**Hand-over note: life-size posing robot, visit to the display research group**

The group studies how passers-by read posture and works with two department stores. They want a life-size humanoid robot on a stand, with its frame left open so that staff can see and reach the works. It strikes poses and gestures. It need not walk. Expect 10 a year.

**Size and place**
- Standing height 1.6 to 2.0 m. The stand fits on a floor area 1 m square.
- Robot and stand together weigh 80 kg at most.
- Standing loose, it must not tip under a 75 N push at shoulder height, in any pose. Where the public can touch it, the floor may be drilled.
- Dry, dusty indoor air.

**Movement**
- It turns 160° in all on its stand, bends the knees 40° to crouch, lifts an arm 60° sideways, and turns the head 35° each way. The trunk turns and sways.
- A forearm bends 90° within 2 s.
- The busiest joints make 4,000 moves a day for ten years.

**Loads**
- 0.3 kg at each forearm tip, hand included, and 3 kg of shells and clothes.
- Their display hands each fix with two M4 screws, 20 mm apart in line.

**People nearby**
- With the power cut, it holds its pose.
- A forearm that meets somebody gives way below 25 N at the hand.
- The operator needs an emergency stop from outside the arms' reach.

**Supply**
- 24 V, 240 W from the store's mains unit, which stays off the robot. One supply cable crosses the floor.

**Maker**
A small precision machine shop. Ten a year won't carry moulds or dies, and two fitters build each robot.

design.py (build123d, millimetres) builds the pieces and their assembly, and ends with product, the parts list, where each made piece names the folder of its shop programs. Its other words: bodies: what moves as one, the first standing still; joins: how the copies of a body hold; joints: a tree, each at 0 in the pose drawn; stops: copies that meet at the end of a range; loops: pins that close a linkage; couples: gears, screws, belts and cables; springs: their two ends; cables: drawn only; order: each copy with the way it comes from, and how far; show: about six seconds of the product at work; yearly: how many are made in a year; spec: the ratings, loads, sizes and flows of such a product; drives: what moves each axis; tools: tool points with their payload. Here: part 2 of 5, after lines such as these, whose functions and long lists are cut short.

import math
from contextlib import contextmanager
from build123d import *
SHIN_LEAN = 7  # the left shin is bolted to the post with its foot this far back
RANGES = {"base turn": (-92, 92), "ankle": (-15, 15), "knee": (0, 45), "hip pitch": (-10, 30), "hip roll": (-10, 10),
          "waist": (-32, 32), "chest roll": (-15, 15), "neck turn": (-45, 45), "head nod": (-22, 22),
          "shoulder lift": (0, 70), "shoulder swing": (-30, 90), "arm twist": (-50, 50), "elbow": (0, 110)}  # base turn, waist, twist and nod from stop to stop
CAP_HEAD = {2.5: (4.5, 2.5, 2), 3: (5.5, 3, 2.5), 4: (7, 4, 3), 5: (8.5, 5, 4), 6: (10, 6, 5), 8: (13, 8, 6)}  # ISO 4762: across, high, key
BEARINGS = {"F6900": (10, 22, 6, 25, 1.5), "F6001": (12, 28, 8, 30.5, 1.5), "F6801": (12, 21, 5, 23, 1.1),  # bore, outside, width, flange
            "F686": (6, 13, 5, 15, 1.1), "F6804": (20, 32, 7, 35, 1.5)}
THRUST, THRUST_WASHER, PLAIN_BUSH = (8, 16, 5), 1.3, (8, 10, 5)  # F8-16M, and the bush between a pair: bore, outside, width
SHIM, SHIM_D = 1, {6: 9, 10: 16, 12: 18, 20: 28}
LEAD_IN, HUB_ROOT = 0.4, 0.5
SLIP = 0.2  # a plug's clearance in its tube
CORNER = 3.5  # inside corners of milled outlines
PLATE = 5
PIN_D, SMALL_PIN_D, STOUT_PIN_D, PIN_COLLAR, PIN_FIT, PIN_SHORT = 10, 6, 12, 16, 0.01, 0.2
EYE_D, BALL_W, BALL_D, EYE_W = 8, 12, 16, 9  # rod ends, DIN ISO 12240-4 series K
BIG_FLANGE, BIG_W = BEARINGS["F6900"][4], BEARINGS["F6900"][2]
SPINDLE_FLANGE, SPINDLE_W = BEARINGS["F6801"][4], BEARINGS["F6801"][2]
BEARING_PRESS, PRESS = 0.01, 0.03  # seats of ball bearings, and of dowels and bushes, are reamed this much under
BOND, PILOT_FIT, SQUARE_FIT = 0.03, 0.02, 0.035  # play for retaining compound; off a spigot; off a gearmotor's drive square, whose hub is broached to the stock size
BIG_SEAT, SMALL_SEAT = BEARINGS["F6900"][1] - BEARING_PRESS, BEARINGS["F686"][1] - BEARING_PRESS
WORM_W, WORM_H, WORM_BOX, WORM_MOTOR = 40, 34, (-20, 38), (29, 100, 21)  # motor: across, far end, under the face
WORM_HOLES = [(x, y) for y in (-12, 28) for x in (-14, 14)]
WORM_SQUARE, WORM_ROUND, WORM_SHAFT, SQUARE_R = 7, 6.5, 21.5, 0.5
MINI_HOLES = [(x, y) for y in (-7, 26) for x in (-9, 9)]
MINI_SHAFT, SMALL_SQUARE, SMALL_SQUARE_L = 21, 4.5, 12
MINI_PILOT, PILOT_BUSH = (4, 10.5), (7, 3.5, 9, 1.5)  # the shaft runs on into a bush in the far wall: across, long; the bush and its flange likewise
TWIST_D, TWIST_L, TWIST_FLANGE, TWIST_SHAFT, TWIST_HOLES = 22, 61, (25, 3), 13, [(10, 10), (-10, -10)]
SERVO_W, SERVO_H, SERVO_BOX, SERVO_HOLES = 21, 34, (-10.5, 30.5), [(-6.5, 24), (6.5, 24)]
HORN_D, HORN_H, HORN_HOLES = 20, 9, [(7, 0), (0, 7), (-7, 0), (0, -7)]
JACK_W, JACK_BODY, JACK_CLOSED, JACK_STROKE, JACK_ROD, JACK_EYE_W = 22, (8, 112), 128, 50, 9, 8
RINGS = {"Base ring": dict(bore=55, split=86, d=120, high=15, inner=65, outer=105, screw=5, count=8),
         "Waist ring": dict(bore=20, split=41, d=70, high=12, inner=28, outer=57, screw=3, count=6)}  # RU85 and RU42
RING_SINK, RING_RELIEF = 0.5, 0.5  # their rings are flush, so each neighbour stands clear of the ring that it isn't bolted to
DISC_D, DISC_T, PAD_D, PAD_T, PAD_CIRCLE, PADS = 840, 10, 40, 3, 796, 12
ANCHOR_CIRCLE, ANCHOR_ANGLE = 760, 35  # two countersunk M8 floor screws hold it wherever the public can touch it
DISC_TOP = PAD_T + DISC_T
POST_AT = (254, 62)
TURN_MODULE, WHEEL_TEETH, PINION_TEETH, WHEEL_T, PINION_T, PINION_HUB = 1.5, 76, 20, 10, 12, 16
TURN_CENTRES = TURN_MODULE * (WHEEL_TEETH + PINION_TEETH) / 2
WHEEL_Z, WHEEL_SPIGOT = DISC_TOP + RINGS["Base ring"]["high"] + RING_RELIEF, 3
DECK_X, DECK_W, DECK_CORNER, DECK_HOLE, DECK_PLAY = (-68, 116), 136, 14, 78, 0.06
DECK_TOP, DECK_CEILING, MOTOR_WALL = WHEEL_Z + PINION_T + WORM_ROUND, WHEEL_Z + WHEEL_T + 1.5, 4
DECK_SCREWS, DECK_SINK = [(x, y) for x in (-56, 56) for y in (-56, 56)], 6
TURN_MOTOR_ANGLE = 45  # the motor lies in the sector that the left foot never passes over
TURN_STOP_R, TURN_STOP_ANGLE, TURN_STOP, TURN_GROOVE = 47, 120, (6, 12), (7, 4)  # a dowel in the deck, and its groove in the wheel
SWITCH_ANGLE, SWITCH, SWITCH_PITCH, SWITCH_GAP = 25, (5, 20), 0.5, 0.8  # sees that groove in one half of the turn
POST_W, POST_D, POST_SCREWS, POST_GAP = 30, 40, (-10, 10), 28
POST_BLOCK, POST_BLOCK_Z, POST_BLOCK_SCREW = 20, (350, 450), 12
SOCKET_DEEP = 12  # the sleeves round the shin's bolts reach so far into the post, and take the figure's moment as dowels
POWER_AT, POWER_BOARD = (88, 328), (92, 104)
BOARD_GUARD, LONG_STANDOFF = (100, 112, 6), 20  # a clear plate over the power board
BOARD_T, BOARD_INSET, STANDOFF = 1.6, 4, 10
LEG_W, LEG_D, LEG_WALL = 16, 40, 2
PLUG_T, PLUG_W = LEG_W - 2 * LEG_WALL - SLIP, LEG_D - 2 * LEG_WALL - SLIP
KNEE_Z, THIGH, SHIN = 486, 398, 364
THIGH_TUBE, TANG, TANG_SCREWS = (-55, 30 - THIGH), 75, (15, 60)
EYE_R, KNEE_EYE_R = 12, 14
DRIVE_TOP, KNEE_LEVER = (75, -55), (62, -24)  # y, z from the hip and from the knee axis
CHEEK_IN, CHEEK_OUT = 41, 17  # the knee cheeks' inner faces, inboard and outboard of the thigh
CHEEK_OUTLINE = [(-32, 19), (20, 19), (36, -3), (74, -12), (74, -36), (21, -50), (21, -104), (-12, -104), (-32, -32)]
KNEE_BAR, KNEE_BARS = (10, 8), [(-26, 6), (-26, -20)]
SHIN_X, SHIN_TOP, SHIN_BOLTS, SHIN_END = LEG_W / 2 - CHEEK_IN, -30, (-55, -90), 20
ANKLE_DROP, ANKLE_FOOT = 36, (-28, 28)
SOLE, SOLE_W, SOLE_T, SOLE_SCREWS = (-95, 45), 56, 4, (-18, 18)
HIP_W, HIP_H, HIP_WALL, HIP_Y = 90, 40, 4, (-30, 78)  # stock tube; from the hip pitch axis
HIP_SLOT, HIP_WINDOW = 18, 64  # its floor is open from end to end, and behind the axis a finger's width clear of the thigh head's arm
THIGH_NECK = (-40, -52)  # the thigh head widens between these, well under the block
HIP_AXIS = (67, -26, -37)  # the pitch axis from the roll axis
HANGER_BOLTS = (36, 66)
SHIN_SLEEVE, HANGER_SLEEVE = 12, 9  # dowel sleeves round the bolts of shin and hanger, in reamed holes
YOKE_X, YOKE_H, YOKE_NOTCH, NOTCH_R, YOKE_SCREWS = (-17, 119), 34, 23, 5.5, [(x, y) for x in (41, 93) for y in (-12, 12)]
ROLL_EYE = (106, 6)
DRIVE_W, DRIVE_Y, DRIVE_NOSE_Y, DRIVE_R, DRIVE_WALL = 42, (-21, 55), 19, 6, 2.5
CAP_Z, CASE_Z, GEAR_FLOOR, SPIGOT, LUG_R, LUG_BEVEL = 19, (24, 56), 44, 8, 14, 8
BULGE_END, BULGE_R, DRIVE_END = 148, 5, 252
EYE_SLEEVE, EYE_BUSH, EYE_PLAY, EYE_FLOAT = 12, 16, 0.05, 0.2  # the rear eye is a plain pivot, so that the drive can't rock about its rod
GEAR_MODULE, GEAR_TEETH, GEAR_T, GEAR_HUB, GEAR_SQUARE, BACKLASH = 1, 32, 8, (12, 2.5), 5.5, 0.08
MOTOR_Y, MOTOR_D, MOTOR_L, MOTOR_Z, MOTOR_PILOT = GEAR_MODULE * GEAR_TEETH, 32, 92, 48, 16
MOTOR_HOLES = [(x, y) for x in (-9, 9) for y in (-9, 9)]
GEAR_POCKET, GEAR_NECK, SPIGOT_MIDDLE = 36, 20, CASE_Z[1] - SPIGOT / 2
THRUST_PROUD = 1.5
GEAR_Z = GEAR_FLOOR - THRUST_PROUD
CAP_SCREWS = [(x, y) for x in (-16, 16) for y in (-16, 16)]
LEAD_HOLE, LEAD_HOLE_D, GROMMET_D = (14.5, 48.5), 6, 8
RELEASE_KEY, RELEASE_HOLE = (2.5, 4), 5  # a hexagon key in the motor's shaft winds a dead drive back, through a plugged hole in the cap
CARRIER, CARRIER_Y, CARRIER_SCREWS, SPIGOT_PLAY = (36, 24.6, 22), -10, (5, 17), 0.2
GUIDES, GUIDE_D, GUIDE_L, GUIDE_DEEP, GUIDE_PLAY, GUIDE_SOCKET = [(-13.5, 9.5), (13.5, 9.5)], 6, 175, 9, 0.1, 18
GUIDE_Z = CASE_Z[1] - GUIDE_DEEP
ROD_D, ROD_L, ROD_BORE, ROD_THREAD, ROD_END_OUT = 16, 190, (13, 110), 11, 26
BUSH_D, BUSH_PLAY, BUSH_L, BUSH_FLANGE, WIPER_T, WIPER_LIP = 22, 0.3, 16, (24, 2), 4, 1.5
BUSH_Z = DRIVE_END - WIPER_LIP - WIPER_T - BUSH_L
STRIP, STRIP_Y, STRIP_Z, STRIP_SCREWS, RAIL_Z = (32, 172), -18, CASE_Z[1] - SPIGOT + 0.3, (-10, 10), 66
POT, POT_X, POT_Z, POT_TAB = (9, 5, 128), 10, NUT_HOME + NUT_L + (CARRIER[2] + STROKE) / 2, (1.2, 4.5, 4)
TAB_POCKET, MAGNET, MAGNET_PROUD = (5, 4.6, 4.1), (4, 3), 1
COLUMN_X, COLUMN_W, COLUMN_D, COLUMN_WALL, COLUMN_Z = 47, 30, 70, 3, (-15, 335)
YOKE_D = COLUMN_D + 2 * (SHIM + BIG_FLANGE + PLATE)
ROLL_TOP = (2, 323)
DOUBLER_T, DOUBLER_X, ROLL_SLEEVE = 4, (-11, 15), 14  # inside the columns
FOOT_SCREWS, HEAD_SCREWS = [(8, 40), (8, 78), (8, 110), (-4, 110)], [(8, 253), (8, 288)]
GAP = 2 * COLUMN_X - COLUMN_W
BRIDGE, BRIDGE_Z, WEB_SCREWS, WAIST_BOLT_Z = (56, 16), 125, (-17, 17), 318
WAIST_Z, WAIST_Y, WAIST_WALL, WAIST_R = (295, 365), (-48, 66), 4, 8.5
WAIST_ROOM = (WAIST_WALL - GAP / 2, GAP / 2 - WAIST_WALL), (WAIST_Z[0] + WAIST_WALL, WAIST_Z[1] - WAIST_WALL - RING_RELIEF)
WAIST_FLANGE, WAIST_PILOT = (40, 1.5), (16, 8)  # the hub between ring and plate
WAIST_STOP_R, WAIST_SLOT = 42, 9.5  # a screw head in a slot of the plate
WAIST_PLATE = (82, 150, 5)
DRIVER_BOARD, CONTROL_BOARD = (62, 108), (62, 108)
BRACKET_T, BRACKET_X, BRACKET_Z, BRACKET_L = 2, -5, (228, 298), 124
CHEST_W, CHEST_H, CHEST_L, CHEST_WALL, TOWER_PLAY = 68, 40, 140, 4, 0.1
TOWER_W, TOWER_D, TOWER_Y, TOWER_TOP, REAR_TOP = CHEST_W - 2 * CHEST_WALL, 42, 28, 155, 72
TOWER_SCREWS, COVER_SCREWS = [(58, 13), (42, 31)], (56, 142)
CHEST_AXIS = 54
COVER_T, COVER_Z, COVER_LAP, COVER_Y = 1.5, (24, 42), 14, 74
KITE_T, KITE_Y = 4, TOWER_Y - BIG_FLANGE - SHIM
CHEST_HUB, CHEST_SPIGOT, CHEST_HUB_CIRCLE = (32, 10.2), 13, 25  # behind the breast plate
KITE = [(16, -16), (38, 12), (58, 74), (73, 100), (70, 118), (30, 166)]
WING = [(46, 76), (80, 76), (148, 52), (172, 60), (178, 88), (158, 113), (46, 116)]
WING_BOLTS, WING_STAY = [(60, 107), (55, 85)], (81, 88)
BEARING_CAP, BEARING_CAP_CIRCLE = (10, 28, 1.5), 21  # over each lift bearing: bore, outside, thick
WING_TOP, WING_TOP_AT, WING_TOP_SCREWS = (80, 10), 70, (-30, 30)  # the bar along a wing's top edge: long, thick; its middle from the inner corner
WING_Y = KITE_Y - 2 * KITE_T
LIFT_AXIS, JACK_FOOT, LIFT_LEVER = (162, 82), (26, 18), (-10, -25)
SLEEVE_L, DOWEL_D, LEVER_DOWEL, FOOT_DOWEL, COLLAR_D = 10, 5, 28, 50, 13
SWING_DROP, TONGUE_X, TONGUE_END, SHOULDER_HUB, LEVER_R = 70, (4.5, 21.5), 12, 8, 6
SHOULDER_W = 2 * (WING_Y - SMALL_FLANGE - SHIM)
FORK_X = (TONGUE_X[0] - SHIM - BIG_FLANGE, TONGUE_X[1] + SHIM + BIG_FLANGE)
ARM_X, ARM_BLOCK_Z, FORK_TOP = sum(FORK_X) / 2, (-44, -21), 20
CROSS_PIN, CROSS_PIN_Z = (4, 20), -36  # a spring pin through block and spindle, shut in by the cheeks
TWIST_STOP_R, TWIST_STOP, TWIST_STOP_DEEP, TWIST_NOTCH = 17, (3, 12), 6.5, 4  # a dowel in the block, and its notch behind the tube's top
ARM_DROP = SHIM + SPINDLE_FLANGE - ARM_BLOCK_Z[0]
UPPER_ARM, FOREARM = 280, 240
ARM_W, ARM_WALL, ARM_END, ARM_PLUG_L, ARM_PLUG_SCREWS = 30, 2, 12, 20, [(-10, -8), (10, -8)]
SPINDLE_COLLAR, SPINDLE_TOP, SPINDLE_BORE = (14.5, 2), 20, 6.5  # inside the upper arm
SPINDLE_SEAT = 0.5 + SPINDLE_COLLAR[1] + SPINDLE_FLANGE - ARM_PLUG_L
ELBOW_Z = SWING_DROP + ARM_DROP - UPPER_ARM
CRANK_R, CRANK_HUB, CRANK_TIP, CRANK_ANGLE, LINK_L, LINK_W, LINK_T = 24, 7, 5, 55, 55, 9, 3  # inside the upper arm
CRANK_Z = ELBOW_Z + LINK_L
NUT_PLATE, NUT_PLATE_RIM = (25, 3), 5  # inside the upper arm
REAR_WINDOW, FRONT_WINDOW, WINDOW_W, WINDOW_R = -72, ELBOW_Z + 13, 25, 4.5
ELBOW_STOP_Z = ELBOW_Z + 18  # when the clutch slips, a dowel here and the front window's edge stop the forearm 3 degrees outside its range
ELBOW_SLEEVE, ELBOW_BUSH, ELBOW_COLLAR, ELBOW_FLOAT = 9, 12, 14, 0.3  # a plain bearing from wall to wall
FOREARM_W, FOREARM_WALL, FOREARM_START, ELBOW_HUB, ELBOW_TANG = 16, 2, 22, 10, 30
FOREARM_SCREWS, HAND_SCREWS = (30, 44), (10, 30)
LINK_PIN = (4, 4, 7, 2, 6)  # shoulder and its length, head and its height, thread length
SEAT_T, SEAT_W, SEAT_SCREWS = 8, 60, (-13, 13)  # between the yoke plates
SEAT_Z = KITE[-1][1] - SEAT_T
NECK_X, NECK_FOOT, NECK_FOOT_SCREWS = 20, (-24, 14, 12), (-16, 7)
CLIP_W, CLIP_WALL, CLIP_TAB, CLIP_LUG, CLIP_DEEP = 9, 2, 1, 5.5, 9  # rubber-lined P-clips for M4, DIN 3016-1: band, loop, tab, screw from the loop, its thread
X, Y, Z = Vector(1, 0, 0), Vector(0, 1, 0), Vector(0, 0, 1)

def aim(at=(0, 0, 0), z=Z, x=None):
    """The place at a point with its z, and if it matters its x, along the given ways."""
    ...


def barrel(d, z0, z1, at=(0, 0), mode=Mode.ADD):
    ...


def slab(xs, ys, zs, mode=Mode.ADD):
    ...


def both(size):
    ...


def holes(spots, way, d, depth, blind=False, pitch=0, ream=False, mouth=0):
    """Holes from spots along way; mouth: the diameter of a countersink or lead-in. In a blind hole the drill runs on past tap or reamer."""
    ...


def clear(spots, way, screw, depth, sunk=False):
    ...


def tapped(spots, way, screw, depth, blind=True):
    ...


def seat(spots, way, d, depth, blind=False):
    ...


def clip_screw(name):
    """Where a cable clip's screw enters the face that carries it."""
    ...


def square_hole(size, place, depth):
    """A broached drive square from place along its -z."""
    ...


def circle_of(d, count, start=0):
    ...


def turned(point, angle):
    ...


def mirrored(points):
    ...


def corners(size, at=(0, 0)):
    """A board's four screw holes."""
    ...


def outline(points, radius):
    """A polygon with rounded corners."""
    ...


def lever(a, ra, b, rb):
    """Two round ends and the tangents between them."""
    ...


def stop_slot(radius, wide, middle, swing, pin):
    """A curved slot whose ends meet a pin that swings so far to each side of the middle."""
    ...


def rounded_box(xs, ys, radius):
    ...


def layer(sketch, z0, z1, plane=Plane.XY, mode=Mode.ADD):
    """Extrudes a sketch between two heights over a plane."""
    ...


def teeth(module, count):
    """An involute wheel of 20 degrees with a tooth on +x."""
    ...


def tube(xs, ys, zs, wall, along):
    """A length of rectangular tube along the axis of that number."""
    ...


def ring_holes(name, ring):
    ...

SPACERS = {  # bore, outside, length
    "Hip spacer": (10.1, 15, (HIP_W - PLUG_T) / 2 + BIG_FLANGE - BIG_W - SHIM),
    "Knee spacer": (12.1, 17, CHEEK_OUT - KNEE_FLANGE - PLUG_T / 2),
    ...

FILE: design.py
# ================================================================ base
def make_base_disc():
    px, py = POST_AT
    with BuildPart() as disc:
        barrel(DISC_D, 0, DISC_T)
        barrel(RINGS["Base ring"]["split"] + 2, 0, DISC_T, POST_AT, Mode.SUBTRACT)
        tapped([(px + x, py + y, DISC_T) for x, y in ring_holes("Base ring", "outer") + DECK_SCREWS], -Z, 5, DISC_T, blind=False)
        tapped([(x, y, DISC_T) for x, y in corners(POWER_BOARD, POWER_AT)], -Z, 3, DISC_T, blind=False)
        tapped([clip_screw(name) - Z * PAD_T for name in ("supply", "disc")], -Z, 4, DISC_T, blind=False)
        clear([(x, y, DISC_T) for x, y in circle_of(ANCHOR_CIRCLE, 2, ANCHOR_ANGLE)], -Z, 8, DISC_T, sunk=True)
    return disc.part


def make_board_guard():
    wide, long, t = BOARD_GUARD
    with BuildPart() as guard:
        layer(rounded_box(both(wide), both(long), 8), 0, t)
        clear([(x, y, t) for x, y in corners(POWER_BOARD)], -Z, 3, t)
    return guard.part


WHEEL_BOSS, WHEEL_PILOT = RINGS["Base ring"]["split"] - 2, RINGS["Base ring"]["bore"] - 2 * PILOT_FIT
WHEEL_LOW = -RING_RELIEF - WHEEL_SPIGOT


def turn_groove():
    return stop_slot(TURN_STOP_R, TURN_GROOVE[0], TURN_STOP_ANGLE, RANGES["base turn"][1], TURN_STOP[0])


def make_turn_wheel():
    """Its spigot centres it in the ring, and its boss bears on the inner ring alone."""
    with BuildPart() as wheel:
        layer(teeth(TURN_MODULE, WHEEL_TEETH), 0, WHEEL_T)
        barrel(WHEEL_BOSS, -RING_RELIEF, 0)
        barrel(WHEEL_PILOT, WHEEL_LOW, 0)
        chamfer(wheel.faces().sort_by(Axis.Z)[0].edges(), LEAD_IN)
        layer(turn_groove(), WHEEL_T - TURN_GROOVE[1], WHEEL_T, mode=Mode.SUBTRACT)
        fillet(wheel.faces().filter_by(Plane.XY).sort_by(Axis.Z)[-2].edges(), HUB_ROOT)
        clear([(x, y, -RING_RELIEF) for x, y in ring_holes("Base ring", "inner")], Z, 5, WHEEL_T + RING_RELIEF)
        clear([(0, y, WHEEL_LOW) for y in POST_SCREWS], Z, 8, WHEEL_T - WHEEL_LOW, sunk=True)
    return wheel.part


def gear_hub(d, z0, z1):
    """With a radius at its root, where the quench would start a crack."""
    with BuildSketch() as half:
        add(outline([(0, z0 - 1), (d / 2 + 1, z0 - 1), (d / 2 + 1, z0), (d / 2, z0), (d / 2, z1), (0, z1)], 0))
        fillet(half.vertices().sort_by_distance((d / 2, z0))[0], HUB_ROOT)
    return Plane.XZ * half.sketch


def make_turn_pinion():
    with BuildPart() as pinion:
        layer(teeth(TURN_MODULE, PINION_TEETH), 0, PINION_T)
        revolve(gear_hub(PINION_HUB, PINION_T, WORM_SHAFT - WORM_ROUND), Axis.Z)
        square_hole(WORM_SQUARE, Pos(0, 0, WORM_SHAFT - WORM_ROUND), WORM_SHAFT - WORM_ROUND)
    return pinion.part


def on_turn_motor(points):
    """From the face of the turn motor, which looks down, to the deck."""
    return [(TURN_CENTRES + u, v) for u, v in (turned((x, -y), TURN_MOTOR_ANGLE) for x, y in points)]


def make_deck():
    """A housing over the gears. It is centred on the ring and pilots the motor's shaft, so that one piece sets their centres."""
    room, under = PINION_TEETH * TURN_MODULE / 2 + 6, DECK_TOP - MOTOR_WALL
    with BuildPart() as deck:
        layer(rounded_box(DECK_X, both(DECK_W), DECK_CORNER), DISC_TOP, DECK_TOP)
        barrel(RINGS["Base ring"]["d"] + DECK_PLAY, DISC_TOP, DECK_CEILING, mode=Mode.SUBTRACT)
        layer(outline(on_turn_motor([(-room, -room), (room, -room), (room, WORM_BOX[1]), (-room, WORM_BOX[1])]), 7), DISC_TOP, under, mode=Mode.SUBTRACT)
        barrel(DECK_HOLE, DECK_CEILING, DECK_TOP, mode=Mode.SUBTRACT)
        holes([(TURN_CENTRES, 0, under)], Z, PIN_D + 0.1, MOTOR_WALL, ream=True)
        clear([(x, y, under) for x, y in on_turn_motor(WORM_HOLES)], Z, 4, MOTOR_WALL, sunk=True)
        holes([(x, y, DECK_TOP) for x, y in DECK_SCREWS], -Z, CAP_HEAD[5][0] + 1.5, DECK_SINK, blind="flat")
        clear([(x, y, DECK_TOP - DECK_SINK) for x, y in DECK_SCREWS], -Z, 5, DECK_TOP - DECK_SINK - DISC_TOP)
        seat([(*turned((TURN_STOP_R, 0), TURN_STOP_ANGLE), DECK_TOP)], -Z, TURN_STOP[0] - PRESS, DECK_TOP - DECK_CEILING)
        holes([(*turned((TURN_STOP_R, 0), SWITCH_ANGLE), DECK_TOP)], -Z, SWITCH[0], DECK_TOP - DECK_CEILING, pitch=SWITCH_PITCH)
        tapped([clip_screw("deck")], -Z, 4, CLIP_DEEP)
    return deck.part


POST_Y = sum(turned((0, z), SHIN_LEAN)[0] for z in SHIN_BOLTS) / 2  # behind the knee axis
POST_L = KNEE_Z - POST_GAP - WHEEL_Z - WHEEL_T


def post_bolts():
    """y and z from the floor."""
    return [(y - POST_Y, KNEE_Z + z) for y, z in (turned((0, z), SHIN_LEAN) for z in SHIN_BOLTS)]


def make_post():
    foot = WHEEL_Z + WHEEL_T
    with BuildPart() as post:
        slab(both(POST_W), both(POST_D), (0, POST_L))
        tapped([(0, y, 0) for y in POST_SCREWS], Z, 8, 24)
        clear([(-POST_W / 2, y, z - foot) for y, z in post_bolts()], X, 8, POST_W)
        seat([(-POST_W / 2, y, z - foot) for y, z in post_bolts()], X, SHIN_SLEEVE, SOCKET_DEEP, blind="flat")
        tapped([clip_screw("post") - Z * foot], -Y, 4, CLIP_DEEP)
        tapped([(POST_W / 2, y, POST_BLOCK_Z[0] + POST_BLOCK_SCREW - foot) for y in POST_SCREWS], -X, 6, 17)
    return post.part


def make_post_block():
    """On the outer face of the post, under the heads of the shin's bolts; z from the floor."""
    with BuildPart() as block:
        slab(both(POST_BLOCK), both(POST_D), POST_BLOCK_Z)
        clear([(POST_BLOCK / 2, y, z) for y, z in post_bolts()], -X, 8, POST_BLOCK)
        clear([(POST_BLOCK / 2, y, POST_BLOCK_Z[0] + POST_BLOCK_SCREW) for y in POST_SCREWS], -X, 6, POST_BLOCK)
    return block.part


# ================================================================ legs
def make_shin():
    """z from the knee axis. The spacers pass the outer wall and clamp the inner one."""
    with BuildPart() as shin:
        tube(both(LEG_W), both(LEG_D), (-SHIN - SHIN_END, SHIN_TOP), LEG_WALL, 2)
        holes([(LEG_W / 2, 0, z) for z in SHIN_BOLTS], -X, SPACERS["Shin spacer"][1] + 0.2, LEG_WALL)
        holes([(-LEG_W / 2, 0, z) for z in SHIN_BOLTS], X, SHIN_SLEEVE, LEG_WALL, ream=True)
        holes([(LEG_W / 2, 0, -SHIN)], -X, 6.1, LEG_W)
    return shin.part


def make_ankle():
    """Its neck meets the mouth of the shin at each end of the range."""
    swing = math.radians(RANGES["ankle"][1])
    neck = (LEG_D / 2 - LEG_WALL) * math.cos(swing) - SHIN_END * math.sin(swing)
    with BuildPart() as ankle:
        with BuildSketch() as side:
            Circle(neck)
            add(outline([(-neck, 0), (-neck, 8 - ANKLE_DROP), (ANKLE_FOOT[0], 8 - ANKLE_DROP), (ANKLE_FOOT[0], -ANKLE_DROP), (ANKLE_FOOT[1], -ANKLE_DROP),
                         (ANKLE_FOOT[1], 8 - ANKLE_DROP), (neck, 8 - ANKLE_DROP), (neck, 0)], 0))
            fillet([v for v in side.vertices() if abs(v.Y - 8 + ANKLE_DROP) < 0.1 and abs(v.X) < neck + 1], CORNER)
        layer(side.sketch, *both(PLUG_T))
        holes([(0, 0, PLUG_T / 2)], -Z, 6.1, PLUG_T)
        tapped([(y, -ANKLE_DROP, 0) for y in SOLE_SCREWS], Y, 4, 8, blind=False)
    return ankle.part


def make_sole():
    with BuildPart() as sole:
        layer(lever((0, SOLE[0] + SOLE_W / 2), SOLE_W / 2, (0, SOLE[1] - 18), 18), 0, SOLE_T)
        clear([(0, y, 0) for y in SOLE_SCREWS], Z, 4, SOLE_T, sunk=True)
    return sole.part


def make_knee_cheek():
    with BuildPart() as cheek:
        layer(outline(CHEEK_OUTLINE, 5), 0, PLATE)
        seat([(0, 0, PLATE)], -Z, BEARINGS["F6001"][1] - BEARING_PRESS, PLATE)
        seat([(*KNEE_LEVER, PLATE)], -Z, EYE_D, PLATE)
        seat([(0, z, PLATE) for z in SHIN_BOLTS], -Z, SHIN_SLEEVE, PLATE)
        clear([(y, z, PLATE) for y, z in KNEE_BARS], -Z, 4, PLATE)
    return cheek.part


def make_knee_bar():
    with BuildPart() as bar:
        slab(both(CHEEK_IN + CHEEK_OUT), both(KNEE_BAR[0]), both(KNEE_BAR[1]))
        for end in (-1, 1):
            tapped([(end * (CHEEK_IN + CHEEK_OUT) / 2, 0, 0)], -X * end, 4, 9)
    return bar.part


def make_thigh():
    """z from the hip axis; the screws of both plugs go in from -x."""
    top, low = THIGH_TUBE
    with BuildPart() as thigh:
        tube(both(LEG_W), both(LEG_D), (low, top), LEG_WALL, 2)
        clear([(-LEG_W / 2, 0, z) for step in TANG_SCREWS for z in (top - step, low + step)], X, 5, LEG_WALL)
    return thigh.part


def tang(shoulder, way):
    """The part of a plug that is bonded and screwed into a leg tube, with a relief under each shoulder."""
    with BuildSketch() as sketch:
        add(rounded_box(both(PLUG_W), sorted((shoulder, shoulder + way * TANG)), 0))
        chamfer([v for v in sketch.vertices() if abs(v.Y - shoulder) > 1], 1)
        with Locations(*[(y, shoulder + way * CORNER) for y in both(PLUG_W)]):
            Circle(CORNER, mode=Mode.SUBTRACT)
    return sketch.sketch


def make_thigh_head():
    """The hip's eye, with the arm on which the knee drive hangs."""
    top, (y, z), half = THIGH_TUBE[0], DRIVE_TOP, LEG_D / 2
    with BuildPart() as head:
        with BuildSketch() as side:
            Circle(EYE_R)
            add(outline([(-EYE_R, 0), (-EYE_R, THIGH_NECK[0]), (-half, THIGH_NECK[1]), (-half, top), (half + 4, top), (y, z - EYE_R), (y, z + EYE_R), (EYE_R, -24), (EYE_R, 0)], 0))
            with Locations(DRIVE_TOP):
                Circle(EYE_R)
            fillet([v for v in side.vertices() if abs(abs(v.X) - EYE_R) < 0.1 and THIGH_NECK[1] < v.Y < -EYE_R], CORNER)
            add(tang(top, -1))
        layer(side.sketch, *both(PLUG_T))
        seat([(0, 0, PLUG_T / 2)], -Z, PIN_D, PLUG_T)
        seat([(y, z, PLUG_T / 2)], -Z, STOUT_PIN_D, PLUG_T)
        tapped([(0, top - step, PLUG_T / 2) for step in TANG_SCREWS], -Z, 5, PLUG_T, blind=False)
    return head.part


def make_thigh_foot():
    low, half = THIGH_TUBE[1] + THIGH, LEG_D / 2
    with BuildPart() as foot:
        with BuildSketch() as side:
            Circle(KNEE_EYE_R)
            tangent = math.degrees(math.atan2(low - 4, half) - math.acos(KNEE_EYE_R / math.hypot(half, low - 4)))
            add(outline(mirrored([turned((KNEE_EYE_R, 0), tangent), (half, low - 4), (half, low)]), 0))
            add(tang(low, 1))
        layer(side.sketch, *both(PLUG_T))
        seat([(0, 0, PLUG_T / 2)], -Z, STOUT_PIN_D, PLUG_T)
        tapped([(0, low + step, PLUG_T / 2) for step in TANG_SCREWS], -Z, 5, PLUG_T, blind=False)
    return foot.part


def make_hip_block():
    """About the hip pitch axis; the thigh passes the slot in its floor, which has no end to shear against."""
    with BuildPart() as block:
        tube(both(HIP_W), HIP_Y, both(HIP_H), HIP_WALL, 1)
        slab(both(HIP_SLOT), HIP_Y, (-HIP_H / 2, HIP_WALL - HIP_H / 2), mode=Mode.SUBTRACT)
        layer(rounded_box(both(HIP_WINDOW), (0, HIP_Y[1] + 10), CORNER), -HIP_H / 2, HIP_WALL - HIP_H / 2, mode=Mode.SUBTRACT)
        holes([(HIP_W / 2, 0, 0)], -X, BIG_SEAT, HIP_W, ream=True)
        for side in (-1, 1):
            seat([(side * HIP_W / 2, y, 0) for y in HANGER_BOLTS], -X * side, HANGER_SLEEVE, HIP_WALL)
        clear([(x - HIP_AXIS[0], y - HIP_AXIS[1], HIP_H / 2) for x, y in YOKE_SCREWS], -Z, 5, HIP_WALL)
    return block.part


def make_drive_hanger():
    (y, z), (front, rear) = DRIVE_TOP, HANGER_BOLTS
    with BuildPart() as hanger:
        layer(outline([(front - 11, 11), (front - 11, -8), (y - 11, z - 11), (y + 11, z - 11), (y + 11, z + 11), (rear + 11, 11)], 8), 0, PLATE)
        seat([(at, 0, PLATE) for at in HANGER_BOLTS], -Z, HANGER_SLEEVE, PLATE)
        holes([(y, z, PLATE)], -Z, EYE_D + PILOT_FIT, PLATE, ream=True)
    return hanger.part


def make_hip_yoke():
    """About the hip roll axis, x outward; the floor is cut back for the column."""
    inside = YOKE_D - 2 * PLATE
    with BuildPart() as yoke:
        slab(YOKE_X, both(YOKE_D), both(YOKE_H))
        slab(YOKE_X, both(inside), (PLATE - YOKE_H / 2, YOKE_H / 2), mode=Mode.SUBTRACT)
        layer(rounded_box((YOKE_X[0] - 10, YOKE_NOTCH), both(inside), NOTCH_R), *both(YOKE_H), mode=Mode.SUBTRACT)
        holes([(0, -YOKE_D / 2, 0)], Y, BIG_SEAT, YOKE_D, ream=True)
        clear([(ROLL_EYE[0], -YOKE_D / 2, ROLL_EYE[1])], Y, 8, YOKE_D)
        clear([(x, y, -YOKE_H / 2) for x, y in YOKE_SCREWS], Z, 5, PLATE)
    return yoke.part


# ================================================================ leg drive
def drive_outline(end=DRIVE_Y[1], inset=0):
    return rounded_box(both(DRIVE_W - 2 * inset), (DRIVE_Y[0] + inset, end - inset), DRIVE_R - inset)


def make_drive_cap():
    with BuildPart() as cap:
        layer(drive_outline(), CAP_Z, CASE_Z[0])
        slab(both(EYE_W), both(2 * LUG_R), (-LUG_R, CAP_Z))
        chamfer(cap.faces().sort_by(Axis.Z)[0].edges().filter_by(Axis.X), LUG_BEVEL)
        seat([(EYE_W / 2, 0, 0)], -X, EYE_BUSH, EYE_W)
        clear([(x, y, CASE_Z[0]) for x, y in CAP_SCREWS], -Z, 4, CASE_Z[0] - CAP_Z)
        holes([(*LEAD_HOLE, CASE_Z[0])], -Z, GROMMET_D, CASE_Z[0] - CAP_Z)
        holes([(0, MOTOR_Y, CASE_Z[0])], -Z, RELEASE_HOLE, CASE_Z[0] - CAP_Z)
    return cap.part


def make_gear_case():
    low, top = CASE_Z
    with BuildPart() as case:
        layer(drive_outline(), low, top - SPIGOT)
        layer(drive_outline(inset=DRIVE_WALL + SPIGOT_PLAY), top - SPIGOT, top)
        slab(both(DRIVE_W), (DRIVE_Y[0], STRIP_Y + BOARD_T), (top - SPIGOT, top), mode=Mode.SUBTRACT)
        with BuildSketch() as room:
            with Locations((0, 0), (0, MOTOR_Y)):
                Circle(GEAR_POCKET / 2)
            add(rounded_box(both(GEAR_NECK), (0, MOTOR_Y), 0))
        layer(room.sketch, low, GEAR_FLOOR, mode=Mode.SUBTRACT)
        barrel(MOTOR_D + 1, MOTOR_Z, top, (0, MOTOR_Y), Mode.SUBTRACT)
        for z, way in ((GEAR_FLOOR, Z), (top, -Z)):
            holes([(0, 0, z)], way, THRUST[1] + 0.2, THRUST[2] - THRUST_PROUD, blind="flat")
        seat([(0, 0, GEAR_Z + THRUST[2])], Z, PLAIN_BUSH[1], PLAIN_BUSH[2])
        holes([(0, MOTOR_Y, GEAR_FLOOR)], Z, MOTOR_PILOT, top - GEAR_FLOOR, ream=True)
        clear([(x, y + MOTOR_Y, GEAR_FLOOR) for x, y in MOTOR_HOLES], Z, 3, MOTOR_Z - GEAR_FLOOR)
        tapped([(x, y, low) for x, y in CAP_SCREWS], Z, 4, 12)
        holes([(*LEAD_HOLE, low)], Z, LEAD_HOLE_D, top - low)
        holes([(x, y, top) for x, y in GUIDES], -Z, GUIDE_D + BOND, GUIDE_DEEP, blind=True, ream=True)
        tapped([(x, STRIP_Y + BOARD_T, SPIGOT_MIDDLE) for x in STRIP_SCREWS], Y, 3, 7.5)
        for side in (-1, 1):
            tapped([(side * (DRIVE_W / 2 - DRIVE_WALL - SPIGOT_PLAY), 0, SPIGOT_MIDDLE)], -X * side, 3, 6.5)
    return case.part


def make_drive_gear():
    with BuildPart() as gear:
        layer(teeth(GEAR_MODULE, GEAR_TEETH), 0, GEAR_T)
        revolve(gear_hub(GEAR_HUB[0], GEAR_T, GEAR_T + GEAR_HUB[1]), Axis.Z)
        square_hole(GEAR_SQUARE, Pos(0, 0, GEAR_T + GEAR_HUB[1]), GEAR_T + GEAR_HUB[1])
    return gear.part


def make_nut_carrier():
    """Joins nut and push rod, and slides on the two guide rods, which take the screw's torque."""
    wide, deep, long = CARRIER
    with BuildPart() as carrier:
        layer(rounded_box(both(wide), (CARRIER_Y, CARRIER_Y + deep), 2), 0, long)
        tapped([(0, 0, long)], -Z, ROD_D, long, blind=False)
        holes([(x, y, long) for x, y in GUIDES], -Z, GUIDE_D + GUIDE_PLAY, long, ream=True)
        with BuildSketch() as pocket:
            with Locations((POT_X, long / 2)):
                RectangleRounded(TAB_POCKET[0], TAB_POCKET[2], 1.6)
        layer(pocket.sketch, -CARRIER_Y - TAB_POCKET[1], -CARRIER_Y, Plane.XZ, Mode.SUBTRACT)
        holes([(-POT_X, CARRIER_Y, long / 2)], Y, MAGNET[0] + 0.1, MAGNET[1] - MAGNET_PROUD, blind="flat")
        tapped([(wide / 2, 0, z) for z in CARRIER_SCREWS], -X, 4, (wide - ROD_D) / 2 + 1, blind=False)
    return carrier.part


def make_push_rod():
    with BuildPart() as rod:
        barrel(ROD_D, 0, ROD_L)
        chamfer(rod.edges().filter_by(GeomType.CIRCLE), 0.6)
        holes([(0, 0, 0)], Z, *ROD_BORE, blind=True)
        tapped([(0, 0, ROD_L)], -Z, EYE_D, 19)
    return rod.part


def make_guide_bush():
    with BuildPart() as bush:
        barrel(BUSH_D - BUSH_PLAY, 0, BUSH_L)
        chamfer(bush.edges().filter_by(GeomType.CIRCLE).sort_by(Axis.Z)[-1], 0.6)
        barrel(BUSH_FLANGE[0], -BUSH_FLANGE[1], 0)
        holes([(0, 0, BUSH_L)], -Z, ROD_D + 0.1, BUSH_L + BUSH_FLANGE[1], ream=True)
    return bush.part


def make_drive_cover():
    low, back, tips = CASE_Z[1] - SPIGOT, DRIVE_Y[0] + DRIVE_WALL, GUIDE_Z + GUIDE_L
    slot = (STRIP_Y - 0.3, STRIP_Y + BOARD_T + 0.3)
    with BuildPart() as cover:
        layer(drive_outline(), low, BULGE_END)
        fillet([edge for edge in cover.faces().sort_by(Axis.Z)[-1].edges() if edge.center().Y > MOTOR_Y and edge.geom_type == GeomType.LINE], BULGE_R)
        layer(drive_outline(DRIVE_NOSE_Y), low, DRIVE_END)
        layer(drive_outline(DRIVE_NOSE_Y - DRIVE_R), low, BULGE_END)
        chamfer(cover.faces().sort_by(Axis.Z)[-1].edges(), 1.5)
        layer(drive_outline(inset=DRIVE_WALL), low, BULGE_END - DRIVE_WALL - 1, mode=Mode.SUBTRACT)
        layer(drive_outline(DRIVE_NOSE_Y, DRIVE_WALL), low, DRIVE_END - 4, mode=Mode.SUBTRACT)
        for side, (x, y) in zip((-1, 1), GUIDES):  # a socket for each guide rod's tip, and a rail for each edge of the sensor strip
            slab((x - side * 4.5, side * (DRIVE_W / 2 - 2)), (y - 4.5, DRIVE_NOSE_Y - 2), (tips - GUIDE_SOCKET, tips))
            slab((side * (STRIP[0] / 2 - 1.2), side * (DRIVE_W / 2 - 1.5)), (DRIVE_Y[0] + 2, slot[1] + 1.3), (RAIL_Z, STRIP_Z + STRIP[1]))
        barrel(BUSH_FLANGE[0] + 0.6, tips - GUIDE_SOCKET, tips, mode=Mode.SUBTRACT)
        holes([(x, y, tips - GUIDE_SOCKET) for x, y in GUIDES], Z, GUIDE_D + 0.2, GUIDE_SOCKET, mouth=GUIDE_D + 1)
        slab(both(STRIP[0] + 0.6), slot, (RAIL_Z, STRIP_Z + STRIP[1]), mode=Mode.SUBTRACT)
        loft([Plane.XY.offset(RAIL_Z) * rounded_box(both(STRIP[0] + 2), (back, slot[1] + 0.5), 0),
              Plane.XY.offset(RAIL_Z + 3) * rounded_box(both(STRIP[0] + 0.6), slot, 0)], mode=Mode.SUBTRACT)
        for x in STRIP_SCREWS:  # room for their heads
            slab((x - 3.2, x + 3.2), (STRIP_Y - 2, back), (low, CASE_Z[1]), mode=Mode.SUBTRACT)
        barrel(BUSH_D + 7, BUSH_Z, DRIVE_END - 4)
        barrel(BUSH_D, BUSH_Z, DRIVE_END - WIPER_LIP, mode=Mode.SUBTRACT)
        barrel(ROD_D + 2, BUSH_Z, DRIVE_END, mode=Mode.SUBTRACT)
        for side in (-1, 1):
            clear([(side * DRIVE_W / 2, 0, SPIGOT_MIDDLE)], -X * side, 3, DRIVE_WALL)
    return cover.part

# ================================================================ trunk
def make_column():
    """About the hip roll axis, open toward +x."""
    half, web = COLUMN_D / 2, -COLUMN_W / 2
    with BuildPart() as column:
        slab(both(COLUMN_W), both(COLUMN_D), COLUMN_Z)
        slab((web + COLUMN_WALL, -web), both(COLUMN_D - 2 * COLUMN_WALL), COLUMN_Z, mode=Mode.SUBTRACT)
        seat([(0, -half, 0)], Y, ROLL_SLEEVE, COLUMN_D)
        clear([(ROLL_TOP[0], -half, ROLL_TOP[1])], Y, 8, COLUMN_D)
        for side in (-1, 1):
            clear([(x, side * half, z) for x, z in FOOT_SCREWS + HEAD_SCREWS], -Y * side, 4, COLUMN_WALL)
        clear([(web, y, z) for y in WEB_SCREWS for z in (BRIDGE_Z, WAIST_BOLT_Z)], X, 5, COLUMN_WALL)
    return column.part


def make_foot_doubler():
    with BuildPart() as doubler:
        layer(rounded_box(DOUBLER_X, (COLUMN_Z[0], FOOT_SCREWS[-1][1] + 8), 2), 0, DOUBLER_T)
        seat([(0, 0, DOUBLER_T)], -Z, ROLL_SLEEVE, DOUBLER_T)
        tapped([(x, z, DOUBLER_T) for x, z in FOOT_SCREWS], -Z, 4, DOUBLER_T, blind=False)
    return doubler.part


def make_head_doubler():
    with BuildPart() as doubler:
        layer(rounded_box((DOUBLER_X[0] + 3, DOUBLER_X[1]), (HEAD_SCREWS[0][1] - 8, COLUMN_Z[1]), 2), 0, DOUBLER_T)
        holes([(*ROLL_TOP, DOUBLER_T)], -Z, EYE_D + 0.1, DOUBLER_T)
        tapped([(x, z, DOUBLER_T) for x, z in HEAD_SCREWS], -Z, 4, DOUBLER_T, blind=False)
    return doubler.part


def make_column_bridge():
    with BuildPart() as bridge:
        slab(both(GAP), both(BRIDGE[0]), both(BRIDGE[1]))
        holes([(0, 0, BRIDGE[1] / 2)], -Z, 22, BRIDGE[1])
        for end in (-1, 1):
            tapped([(end * GAP / 2, y, 0) for y in WEB_SCREWS], -X * end, 5, 11)
        tapped([clip_screw("bridge") - Z * BRIDGE_Z], -Y, 4, CLIP_DEEP)
    return bridge.part


def bracket_board():
    """The middle of the legs' driver board on its bracket: y, z."""
    return (BRACKET_L - DRIVER_BOARD[1] / 2 - 2, sum(BRACKET_Z) / 2)


def make_board_bracket():
    """From the rear face of the left column; its long leg points back."""
    t, edge = BRACKET_T, BRACKET_X
    with BuildPart() as bracket:
        with BuildSketch() as section:
            Polygon((edge, 0), (COLUMN_W / 2, 0), (COLUMN_W / 2, t), (edge + t, t), (edge + t, BRACKET_L), (edge, BRACKET_L), align=None)
            for point, radius in (((edge, 0), 2 * t), ((edge + t, t), t)):
                fillet(section.vertices().sort_by_distance(point)[0], radius)
        layer(section.sketch, *BRACKET_Z)
        clear([(x, 0, z) for x, z in HEAD_SCREWS], Y, 4, t)
        clear([(edge, y, z) for y, z in corners(DRIVER_BOARD[::-1], bracket_board())], X, 3, t)
    return bracket.part


def make_waist_case():
    """Relieved under the turning ring."""
    top, roof = WAIST_Z[1], WAIST_WALL + RING_RELIEF
    with BuildPart() as case:
        slab(both(GAP), WAIST_Y, WAIST_Z)
        layer(rounded_box(*WAIST_ROOM, WAIST_R), -WAIST_Y[1], -WAIST_Y[0], Plane.XZ, Mode.SUBTRACT)
        barrel(RINGS["Waist ring"]["split"] + 6, top - RING_RELIEF, top, mode=Mode.SUBTRACT)
        holes([(0, 0, top - RING_RELIEF)], -Z, PIN_D + 2, WAIST_WALL)
        for spots, face in ((WORM_HOLES[:2], top - RING_RELIEF), (WORM_HOLES[2:], top)):
            clear([(x, y, face) for x, y in spots], -Z, 4, face + roof - top, sunk=True)
        tapped([(x, y, top) for x, y in ring_holes("Waist ring", "outer")], -Z, 3, roof + WAIST_R / 2, blind=False)
        clear([(0, -WAIST_STOP_R, top)], -Z, 5, roof)
        for side in (-1, 1):
            clear([(side * GAP / 2, y, WAIST_BOLT_Z) for y in WEB_SCREWS], -X * side, 5, WAIST_WALL)
    return case.part


WAIST_SPIGOT = (RINGS["Waist ring"]["bore"] - PILOT_FIT, RINGS["Waist ring"]["high"] + WAIST_WALL + RING_RELIEF - WORM_ROUND)
CHEST_HUB_NOSE = KITE_T + SHIM


def make_hub(spigot, flange, pilot=None):
    """A flange on z = 0 with a spigot under it, each as diameter and length, and a drive square right through."""
    top = flange[1] + (pilot[1] if pilot else 0)
    with BuildPart() as hub:
        barrel(spigot[0], -spigot[1], 0)
        barrel(flange[0], 0, flange[1])
        if pilot:
            barrel(pilot[0], 0, top)
        ends = hub.edges().filter_by(GeomType.CIRCLE).sort_by(Axis.Z)
        chamfer([ends[0], ends[-1]], LEAD_IN)
        square_hole(WORM_SQUARE, Pos(0, 0, top), top + spigot[1])
    return hub.part


def make_waist_hub():
    """Centres ring, plate and chest base on the motor's shaft; the ring's screws clamp its flange."""
    with BuildPart() as hub:
        add(make_hub(WAIST_SPIGOT, WAIST_FLANGE, (WAIST_PILOT[0] - PILOT_FIT, WAIST_PILOT[1])))
        clear([(x, y, WAIST_FLANGE[1]) for x, y in ring_holes("Waist ring", "inner")], -Z, 3, WAIST_FLANGE[1])
    return hub.part


def make_waist_plate():
    wide, long, t = WAIST_PLATE
    with BuildPart() as plate:
        layer(rounded_box(both(wide), both(long), 10), 0, t)
        layer(stop_slot(WAIST_STOP_R, WAIST_SLOT, -90, RANGES["waist"][1], CAP_HEAD[5][0]), 0, t, mode=Mode.SUBTRACT)
        seat([(0, 0, 0)], Z, WAIST_PILOT[0], t)
        clear([(x, y, t) for x, y in ring_holes("Waist ring", "inner")], -Z, 3, t)
    return plate.part


# ================================================================ chest
def make_chest_base():
    with BuildPart() as base:
        slab(both(CHEST_W), both(CHEST_L), (0, CHEST_H))
        slab(both(TOWER_W + TOWER_PLAY), both(CHEST_L), (CHEST_WALL, CHEST_H), mode=Mode.SUBTRACT)
        seat([(0, 0, 0)], Z, WAIST_PILOT[0] + 0.1, CHEST_WALL)
        clear([(x, y, 0) for x, y in ring_holes("Waist ring", "inner")], Z, 3, CHEST_WALL)
        for side in (-1, 1):
            clear([(side * CHEST_W / 2, end * y, z) for y, z in TOWER_SCREWS for end in (-1, 1)], -X * side, 4, CHEST_WALL)
    return base.part


def make_tower(top, front):
    """A channel that stands in the chest base, open toward -y, with a bearing of the yoke in its web."""
    with BuildPart() as tower:
        slab(both(TOWER_W), (-TOWER_Y - TOWER_D, -TOWER_Y), (CHEST_WALL, top))
        slab(both(TOWER_W - 2 * PLATE), (-TOWER_Y - TOWER_D, -TOWER_Y - PLATE), (CHEST_WALL, top), mode=Mode.SUBTRACT)
        seat([(0, -TOWER_Y, CHEST_AXIS)], -Y, BIG_SEAT, PLATE)
        for side in (-1, 1):
            tapped([(side * TOWER_W / 2, -y, z) for y, z in TOWER_SCREWS], -X * side, 4, PLATE, blind=False)
            if front:
                tapped([(side * TOWER_W / 2, COVER_LAP - COVER_Y - 5, z) for z in COVER_SCREWS], -X * side, 3, PLATE, blind=False)
        if front:
            clear([(x, -TOWER_Y, CHEST_AXIS + z) for x, z in WORM_HOLES], -Y, 4, PLATE, sunk=True)
    return tower.part


def make_chest_tower():
    return make_tower(TOWER_TOP, True)


def make_rear_tower():
    return make_tower(REAR_TOP, False)


def make_chest_cover():
    t, half, back = COVER_T, TOWER_W / 2, COVER_LAP - COVER_Y
    with BuildPart() as cover:
        with BuildSketch() as section:
            add(rounded_box((-half - t, half + t), (-COVER_Y, back + 10), 2 * t))
            add(rounded_box((-half, half), (t - COVER_Y, back + 10), t), mode=Mode.SUBTRACT)
            add(rounded_box(both(2 * CHEST_W), (back, 0), 0), mode=Mode.SUBTRACT)
        layer(section.sketch, COVER_Z[1], TOWER_TOP)
        slab(both(TOWER_W - 4 * t), (-COVER_Y, t - COVER_Y), COVER_Z)
        for side in (-1, 1):
            clear([(side * (half + t), back - 5, z) for z in COVER_SCREWS], -X * side, 3, t)
    return cover.part


def make_kite(front):
    """A plate of the shoulder yoke, about its roll axis; z = KITE_T is its outer face."""
    with BuildPart() as kite:
        layer(outline(mirrored(KITE), 4), 0, KITE_T)
        if front:
            holes([(0, 0, KITE_T)], -Z, CHEST_SPIGOT, KITE_T, ream=True)
            clear([(x, z, KITE_T) for x, z in circle_of(CHEST_HUB_CIRCLE, 4, 45)], -Z, 4, KITE_T, sunk=True)
        else:
            seat([(0, 0, KITE_T)], -Z, PIN_D, KITE_T)
            tapped([(-clip_screw("back").X, clip_screw("back").Z, KITE_T)], -Z, 4, KITE_T, blind=False)
        clear([(x, z, KITE_T) for x, z in mirrored(WING_BOLTS)], -Z, 5, KITE_T, sunk=front)
        holes([(x, z, KITE_T) for x, z in mirrored([JACK_FOOT])], -Z, DOWEL_D + 0.02, KITE_T, ream=True)
        clear([(x, SEAT_Z + SEAT_T / 2 - 1, KITE_T) for x in SEAT_SCREWS], -Z, 3, KITE_T)
    return kite.part


def make_breast_plate():
    return make_kite(True)


def make_back_plate():
    return make_kite(False)


def make_chest_hub():
    """Its spigot passes the breast plate and stops on the bearing; a screw in the motor's shaft draws it home."""
    with BuildPart() as hub:
        add(make_hub((CHEST_SPIGOT - PILOT_FIT, CHEST_HUB_NOSE), CHEST_HUB))
        tapped([(x, y, CHEST_HUB[1]) for x, y in circle_of(CHEST_HUB_CIRCLE, 4, 45)], -Z, 4, CHEST_HUB[1], blind=False)
    return hub.part


WING_EDGE = (Vector(WING[-2]) - Vector(WING[-1])).normalized()


def on_wing_top(along):
    """x and z of a point on the middle line of the bar."""
    point = Vector(WING[-1]) + WING_EDGE * (WING_TOP_AT + along) + WING_EDGE.cross(Z) * WING_TOP[1] / 2
    return (point.X, point.Y)


def cap_screws():
    """Round the lift axis: x and z on a wing."""
    return [(LIFT_AXIS[0] + x, LIFT_AXIS[1] + z) for x, z in circle_of(BEARING_CAP_CIRCLE, 3, 60)]


def make_bearing_cap():
    bore, d, t = BEARING_CAP
    with BuildPart() as cap:
        barrel(d, 0, t)
        barrel(bore, 0, t, mode=Mode.SUBTRACT)
        clear([(x - LIFT_AXIS[0], z - LIFT_AXIS[1], t) for x, z in cap_screws()], -Z, 3, t)
    return cap.part


def make_wing():
    with BuildPart() as wing:
        layer(outline(WING, 4), 0, KITE_T)
        seat([(*LIFT_AXIS, KITE_T)], -Z, SMALL_SEAT, KITE_T)
        clear([(x, z, KITE_T) for x, z in WING_BOLTS + [WING_STAY]], -Z, 5, KITE_T)
        tapped([(x, z, KITE_T) for x, z in cap_screws()], -Z, 3, KITE_T, blind=False)
        clear([(*on_wing_top(along), KITE_T) for along in WING_TOP_SCREWS], -Z, 4, KITE_T)
    return wing.part


def make_wing_top():
    """Closes the top of the shoulder between two wings."""
    with BuildPart() as bar:
        slab(both(WING_TOP[0]), both(2 * WING_Y), both(WING_TOP[1]))
        for side in (-1, 1):
            tapped([(x, side * WING_Y, 0) for x in WING_TOP_SCREWS], -Y * side, 4, 10)
    return bar.part


# ================================================================ arms
def make_shoulder():
    """About the lift axis, which lies along z; x outward, the arm toward -y."""
    (x0, x1), (lx, ly), half = TONGUE_X, LIFT_LEVER, SHOULDER_W / 2
    root = lx + LEVER_R + 0.5
    with BuildPart() as shoulder:
        with BuildSketch() as side:
            add(outline([(x0, -SWING_DROP - TONGUE_END), (x1, -SWING_DROP - TONGUE_END), (x1, -10), (5, SHOULDER_HUB), (-SHOULDER_HUB, SHOULDER_HUB),
                         (-SHOULDER_HUB, -5), (root, -10), (root, ly + LEVER_R), (lx - LEVER_R, ly + LEVER_R), (lx - LEVER_R, ly - LEVER_R), (x0, ly - LEVER_R)], 0))
            fillet(side.vertices(), 4.2)
        layer(side.sketch, -half, half)
        slab((lx - LEVER_R, root), (ly - LEVER_R - 5, ly + LEVER_R + 4.5), both(JACK_EYE_W + 0.4), mode=Mode.SUBTRACT)
        seat([(0, 0, half)], -Z, SMALL_PIN_D, SHOULDER_W)
        holes([(lx, ly, half)], -Z, DOWEL_D - PRESS, SHOULDER_W, ream=True)
        holes([(x1, -SWING_DROP, 0)], -X, PIN_D + 0.05, SLEEVE_L - SHIM - BIG_W, blind="flat")
        square_hole(WORM_SQUARE, aim((x1, -SWING_DROP, 0), X, Y), x1 - x0)
    return shoulder.part


def make_arm_cheek(inner):
    """About the swing axis; z = PLATE faces the shoulder's tongue."""
    with BuildPart() as cheek:
        layer(rounded_box(both(WORM_W), (ARM_BLOCK_Z[0], FORK_TOP), 7 if inner else 12), 0, PLATE)
        seat([(0, 0, PLATE)], -Z, BIG_SEAT, PLATE)
        clear([(x, -y, PLATE) for x, y in WORM_HOLES[2:]], -Z, 4, PLATE)
        if inner:
            clear([(x, -y, PLATE) for x, y in WORM_HOLES[:2]], -Z, 4, PLATE, sunk=True)
    return cheek.part


def make_inner_arm_cheek():
    return make_arm_cheek(True)


def make_outer_arm_cheek():
    return make_arm_cheek(False)


def make_arm_block():
    wide, (low, top) = FORK_X[1] - FORK_X[0], ARM_BLOCK_Z
    with BuildPart() as block:
        slab(both(wide), both(WORM_W), ARM_BLOCK_Z)
        seat([(0, 0, low)], Z, STOUT_PIN_D, top - low)
        clear([(wide / 2, x, -y) for x, y in WORM_HOLES[2:]], -X, 4, wide)
        holes([(wide / 2, 0, CROSS_PIN_Z)], -X, CROSS_PIN[0], wide)
        holes([(0, TWIST_STOP_R, low)], Z, TWIST_STOP[0] - PRESS, TWIST_STOP_DEEP, blind=True, ream=True)
    return block.part


def make_arm_plug():
    size = ARM_W - 2 * ARM_WALL - SLIP
    with BuildPart() as plug:
        layer(rounded_box(both(size), both(size), 1), -ARM_PLUG_L, -TWIST_NOTCH)
        barrel(size - 1, -TWIST_NOTCH, 0)
        barrel(BEARINGS["F6801"][3] + 0.4, -ARM_PLUG_L, SPINDLE_SEAT, mode=Mode.SUBTRACT)
        holes([(0, 0, SPINDLE_SEAT)], Z, BEARINGS["F6801"][1] - BEARING_PRESS, -SPINDLE_SEAT, ream=True)
        tapped([(x, y, -ARM_PLUG_L) for x, y in TWIST_HOLES], Z, 2.5, 7)
        for side in (-1, 1):
            tapped([(x, side * size / 2, z) for x, z in ARM_PLUG_SCREWS], -Y * side, 3, 5.5)
    return plug.part


SPINDLE_SHOULDER = SPINDLE_SEAT - SPINDLE_FLANGE
SPINDLE_LOW = SPINDLE_SHOULDER - SPINDLE_COLLAR[1]
SPINDLE_WEB = TWIST_SHAFT - ARM_PLUG_L + 0.5


def make_twist_spindle():
    """z from the top of the upper arm, which hangs on its collar. It is pinned in the arm block, and takes the motor's square below."""
    with BuildPart() as spindle:
        barrel(STOUT_PIN_D - PIN_FIT, SPINDLE_SHOULDER, SPINDLE_TOP)
        chamfer(spindle.edges().filter_by(GeomType.CIRCLE).sort_by(Axis.Z)[-1], LEAD_IN)
        barrel(SPINDLE_COLLAR[0], SPINDLE_LOW, SPINDLE_SHOULDER)
        holes([(0, 0, SPINDLE_TOP)], -Z, SPINDLE_BORE, SPINDLE_TOP - SPINDLE_WEB, blind="flat")
        square_hole(SMALL_SQUARE, aim((0, 0, SPINDLE_LOW), -Z, X), SPINDLE_WEB - SPINDLE_LOW)
        holes([(STOUT_PIN_D / 2, 0, ARM_DROP + CROSS_PIN_Z)], -X, CROSS_PIN[0], STOUT_PIN_D)
    return spindle.part


TWIST_NOTCH_Y = turned((0, TWIST_STOP_R), RANGES["arm twist"][1])[1] - TWIST_STOP[0] / 2


def make_upper_arm(side):
    """z from its top; windows for forearm and link in front and behind, the elbow motor's holes on the inner side."""
    half, low = ARM_W / 2, ELBOW_Z - ARM_END
    with BuildPart() as arm:
        tube(both(ARM_W), both(ARM_W), (low, 0), ARM_WALL, 2)
        layer(rounded_box(both(WINDOW_W), (low - 10, REAR_WINDOW), WINDOW_R), -half, ARM_WALL - half, Plane.XZ, Mode.SUBTRACT)
        layer(rounded_box(both(FOREARM_W + 3), (low - 10, FRONT_WINDOW), WINDOW_R), half - ARM_WALL, half, Plane.XZ, Mode.SUBTRACT)
        slab(both(ARM_W), (TWIST_NOTCH_Y, half), (-TWIST_NOTCH, 0), mode=Mode.SUBTRACT)
        seat([(half, 0, ELBOW_Z)], -X, SMALL_PIN_D, ARM_W)
        holes([(-side * half, 0, CRANK_Z)], X * side, SMALL_PIN_D + 1, ARM_WALL)
        holes([(side * half, 0, CRANK_Z)], -X * side, PILOT_BUSH[0] + 0.1, ARM_WALL)  # the bush lines up on the shaft while its compound sets
        holes([(half, 0, ELBOW_STOP_Z)], -X, DOWEL_D - PRESS, ARM_W, ream=True)
        clear([(-side * half, y, CRANK_Z - z) for y, z in MINI_HOLES], X * side, 3, ARM_WALL)
        holes([(0, -half, CRANK_Z)], Y, 4, ARM_WALL)  # for the key of the crank's set screw
        for face in (-1, 1):
            clear([(x, face * half, z) for x, z in ARM_PLUG_SCREWS], -Y * face, 3, ARM_WALL)
    return arm.part


def make_left_upper_arm():
    return make_upper_arm(1)


def make_right_upper_arm():
    return make_upper_arm(-1)


def make_elbow_crank():
    with BuildPart() as crank:
        layer(lever((0, 0), CRANK_HUB, (CRANK_R, 0), CRANK_TIP), *both(PLUG_T))
        square_hole(SMALL_SQUARE, Pos(0, 0, PLUG_T / 2), PLUG_T)
        tapped([(CRANK_R, 0, PLUG_T / 2)], -Z, 3, PLUG_T, blind=False)
        tapped([(-CRANK_HUB, 0, 0)], X, 4, CRANK_HUB - SMALL_SQUARE / 2 + 0.1, blind=False)
    return crank.part


def make_nut_plate():
    """Bonded to the inside of the arm's wall for the elbow motor's screws; as the motor's face."""
    (wide, t), ys = NUT_PLATE, [y for _, y in MINI_HOLES]
    with BuildPart() as plate:
        layer(rounded_box(both(wide), (min(ys) - NUT_PLATE_RIM, max(ys) + NUT_PLATE_RIM), 2), 0, t)
        barrel(SMALL_PIN_D + 1, 0, t, mode=Mode.SUBTRACT)
        tapped([(x, y, t) for x, y in MINI_HOLES], -Z, 3, t, blind=False)
    return plate.part


def make_elbow_link():
    with BuildPart() as link:
        layer(lever((0, 0), LINK_W / 2, (0, LINK_L), LINK_W / 2), 0, LINK_T)
        holes([(0, 0, LINK_T), (0, LINK_L, LINK_T)], -Z, LINK_PIN[0], LINK_T, ream=True)
    return link.part


ELBOW_TAIL = turned((CRANK_R, 0), CRANK_ANGLE)


def make_elbow_block():
    """The forearm's hub, with the tail that the link pulls."""
    with BuildPart() as block:
        with BuildSketch() as side:
            add(lever((0, 0), ELBOW_HUB, ELBOW_TAIL, CRANK_TIP))
            add(rounded_box(both(PLUG_T), (-FOREARM_START - ELBOW_TANG, 0), 0))
            fillet([v for v in side.vertices() if abs(abs(v.X) - PLUG_T / 2) < 0.01 and -ELBOW_HUB < v.Y < 0], CORNER)
            chamfer(side.vertices().group_by(Axis.Y)[0], 1)
        layer(side.sketch, *both(PLUG_T))
        seat([(0, 0, PLUG_T / 2)], -Z, ELBOW_BUSH, PLUG_T)
        tapped([(*ELBOW_TAIL, PLUG_T / 2)], -Z, 3, PLUG_T, blind=False)
        tapped([(PLUG_T / 2, -z, 0) for z in FOREARM_SCREWS], -X, 3, PLUG_T, blind=False)
    return block.part


ELBOW_BUSH_L, ELBOW_BUSH_D = SPACERS["Elbow sleeve"][2] - ELBOW_FLOAT, ELBOW_BUSH + PRESS


def make_elbow_bush():
    """z from the middle of the elbow block, into which it is pressed up to its collar; it runs greased on the elbow sleeve."""
    with BuildPart() as bush:
        barrel(ELBOW_BUSH_D, *both(ELBOW_BUSH_L))
        chamfer(bush.edges().filter_by(GeomType.CIRCLE).sort_by(Axis.Z)[-1], LEAD_IN)
        barrel(ELBOW_COLLAR, -ELBOW_BUSH_L / 2, -PLUG_T / 2)
        holes([(0, 0, ELBOW_BUSH_L / 2)], -Z, ELBOW_SLEEVE + EYE_PLAY, ELBOW_BUSH_L, ream=True)
    return bush.part


def make_forearm():
    with BuildPart() as forearm:
        tube(both(FOREARM_W), both(FOREARM_W), (-FOREARM, -FOREARM_START), FOREARM_WALL, 2)
        clear([(0, FOREARM_W / 2, -z) for z in FOREARM_SCREWS], -Y, 3, FOREARM_WALL)
        clear([(0, FOREARM_W / 2, z - FOREARM) for z in HAND_SCREWS], -Y, 4, FOREARM_WALL)  # for the screws of a display hand
    return forearm.part


# ================================================================ neck and head
def make_neck_seat():
    deep = 2 * (KITE_Y - KITE_T)
    with BuildPart() as part:
        slab(both(SEAT_W), both(deep), (0, SEAT_T))
        barrel(BEARINGS["F6804"][3] + 1, SEAT_T - BEARINGS["F6804"][4], SEAT_T, mode=Mode.SUBTRACT)
        seat([(0, 0, SEAT_T - BEARINGS["F6804"][4])], -Z, BEARINGS["F6804"][1] - BEARING_PRESS, SEAT_T - BEARINGS["F6804"][4])
        clear([(y, x, SEAT_T) for x, y in SERVO_HOLES], -Z, 3, SEAT_T, sunk=True)
        for side in (-1, 1):
            tapped([(x, side * deep / 2, SEAT_T / 2 - 1) for x in SEAT_SCREWS], -Y * side, 3, 7)
    return part.part


def make_neck_foot():
    front, back, high = NECK_FOOT
    with BuildPart() as foot:
        slab(both(2 * NECK_X), (front, back), (0, high))
        clear([(x, y, high) for x, y in HORN_HOLES], -Z, 3, high)
        for side in (-1, 1):
            tapped([(side * NECK_X, y, high / 2) for y in NECK_FOOT_SCREWS], -X * side, 3, 7)
    return foot.part
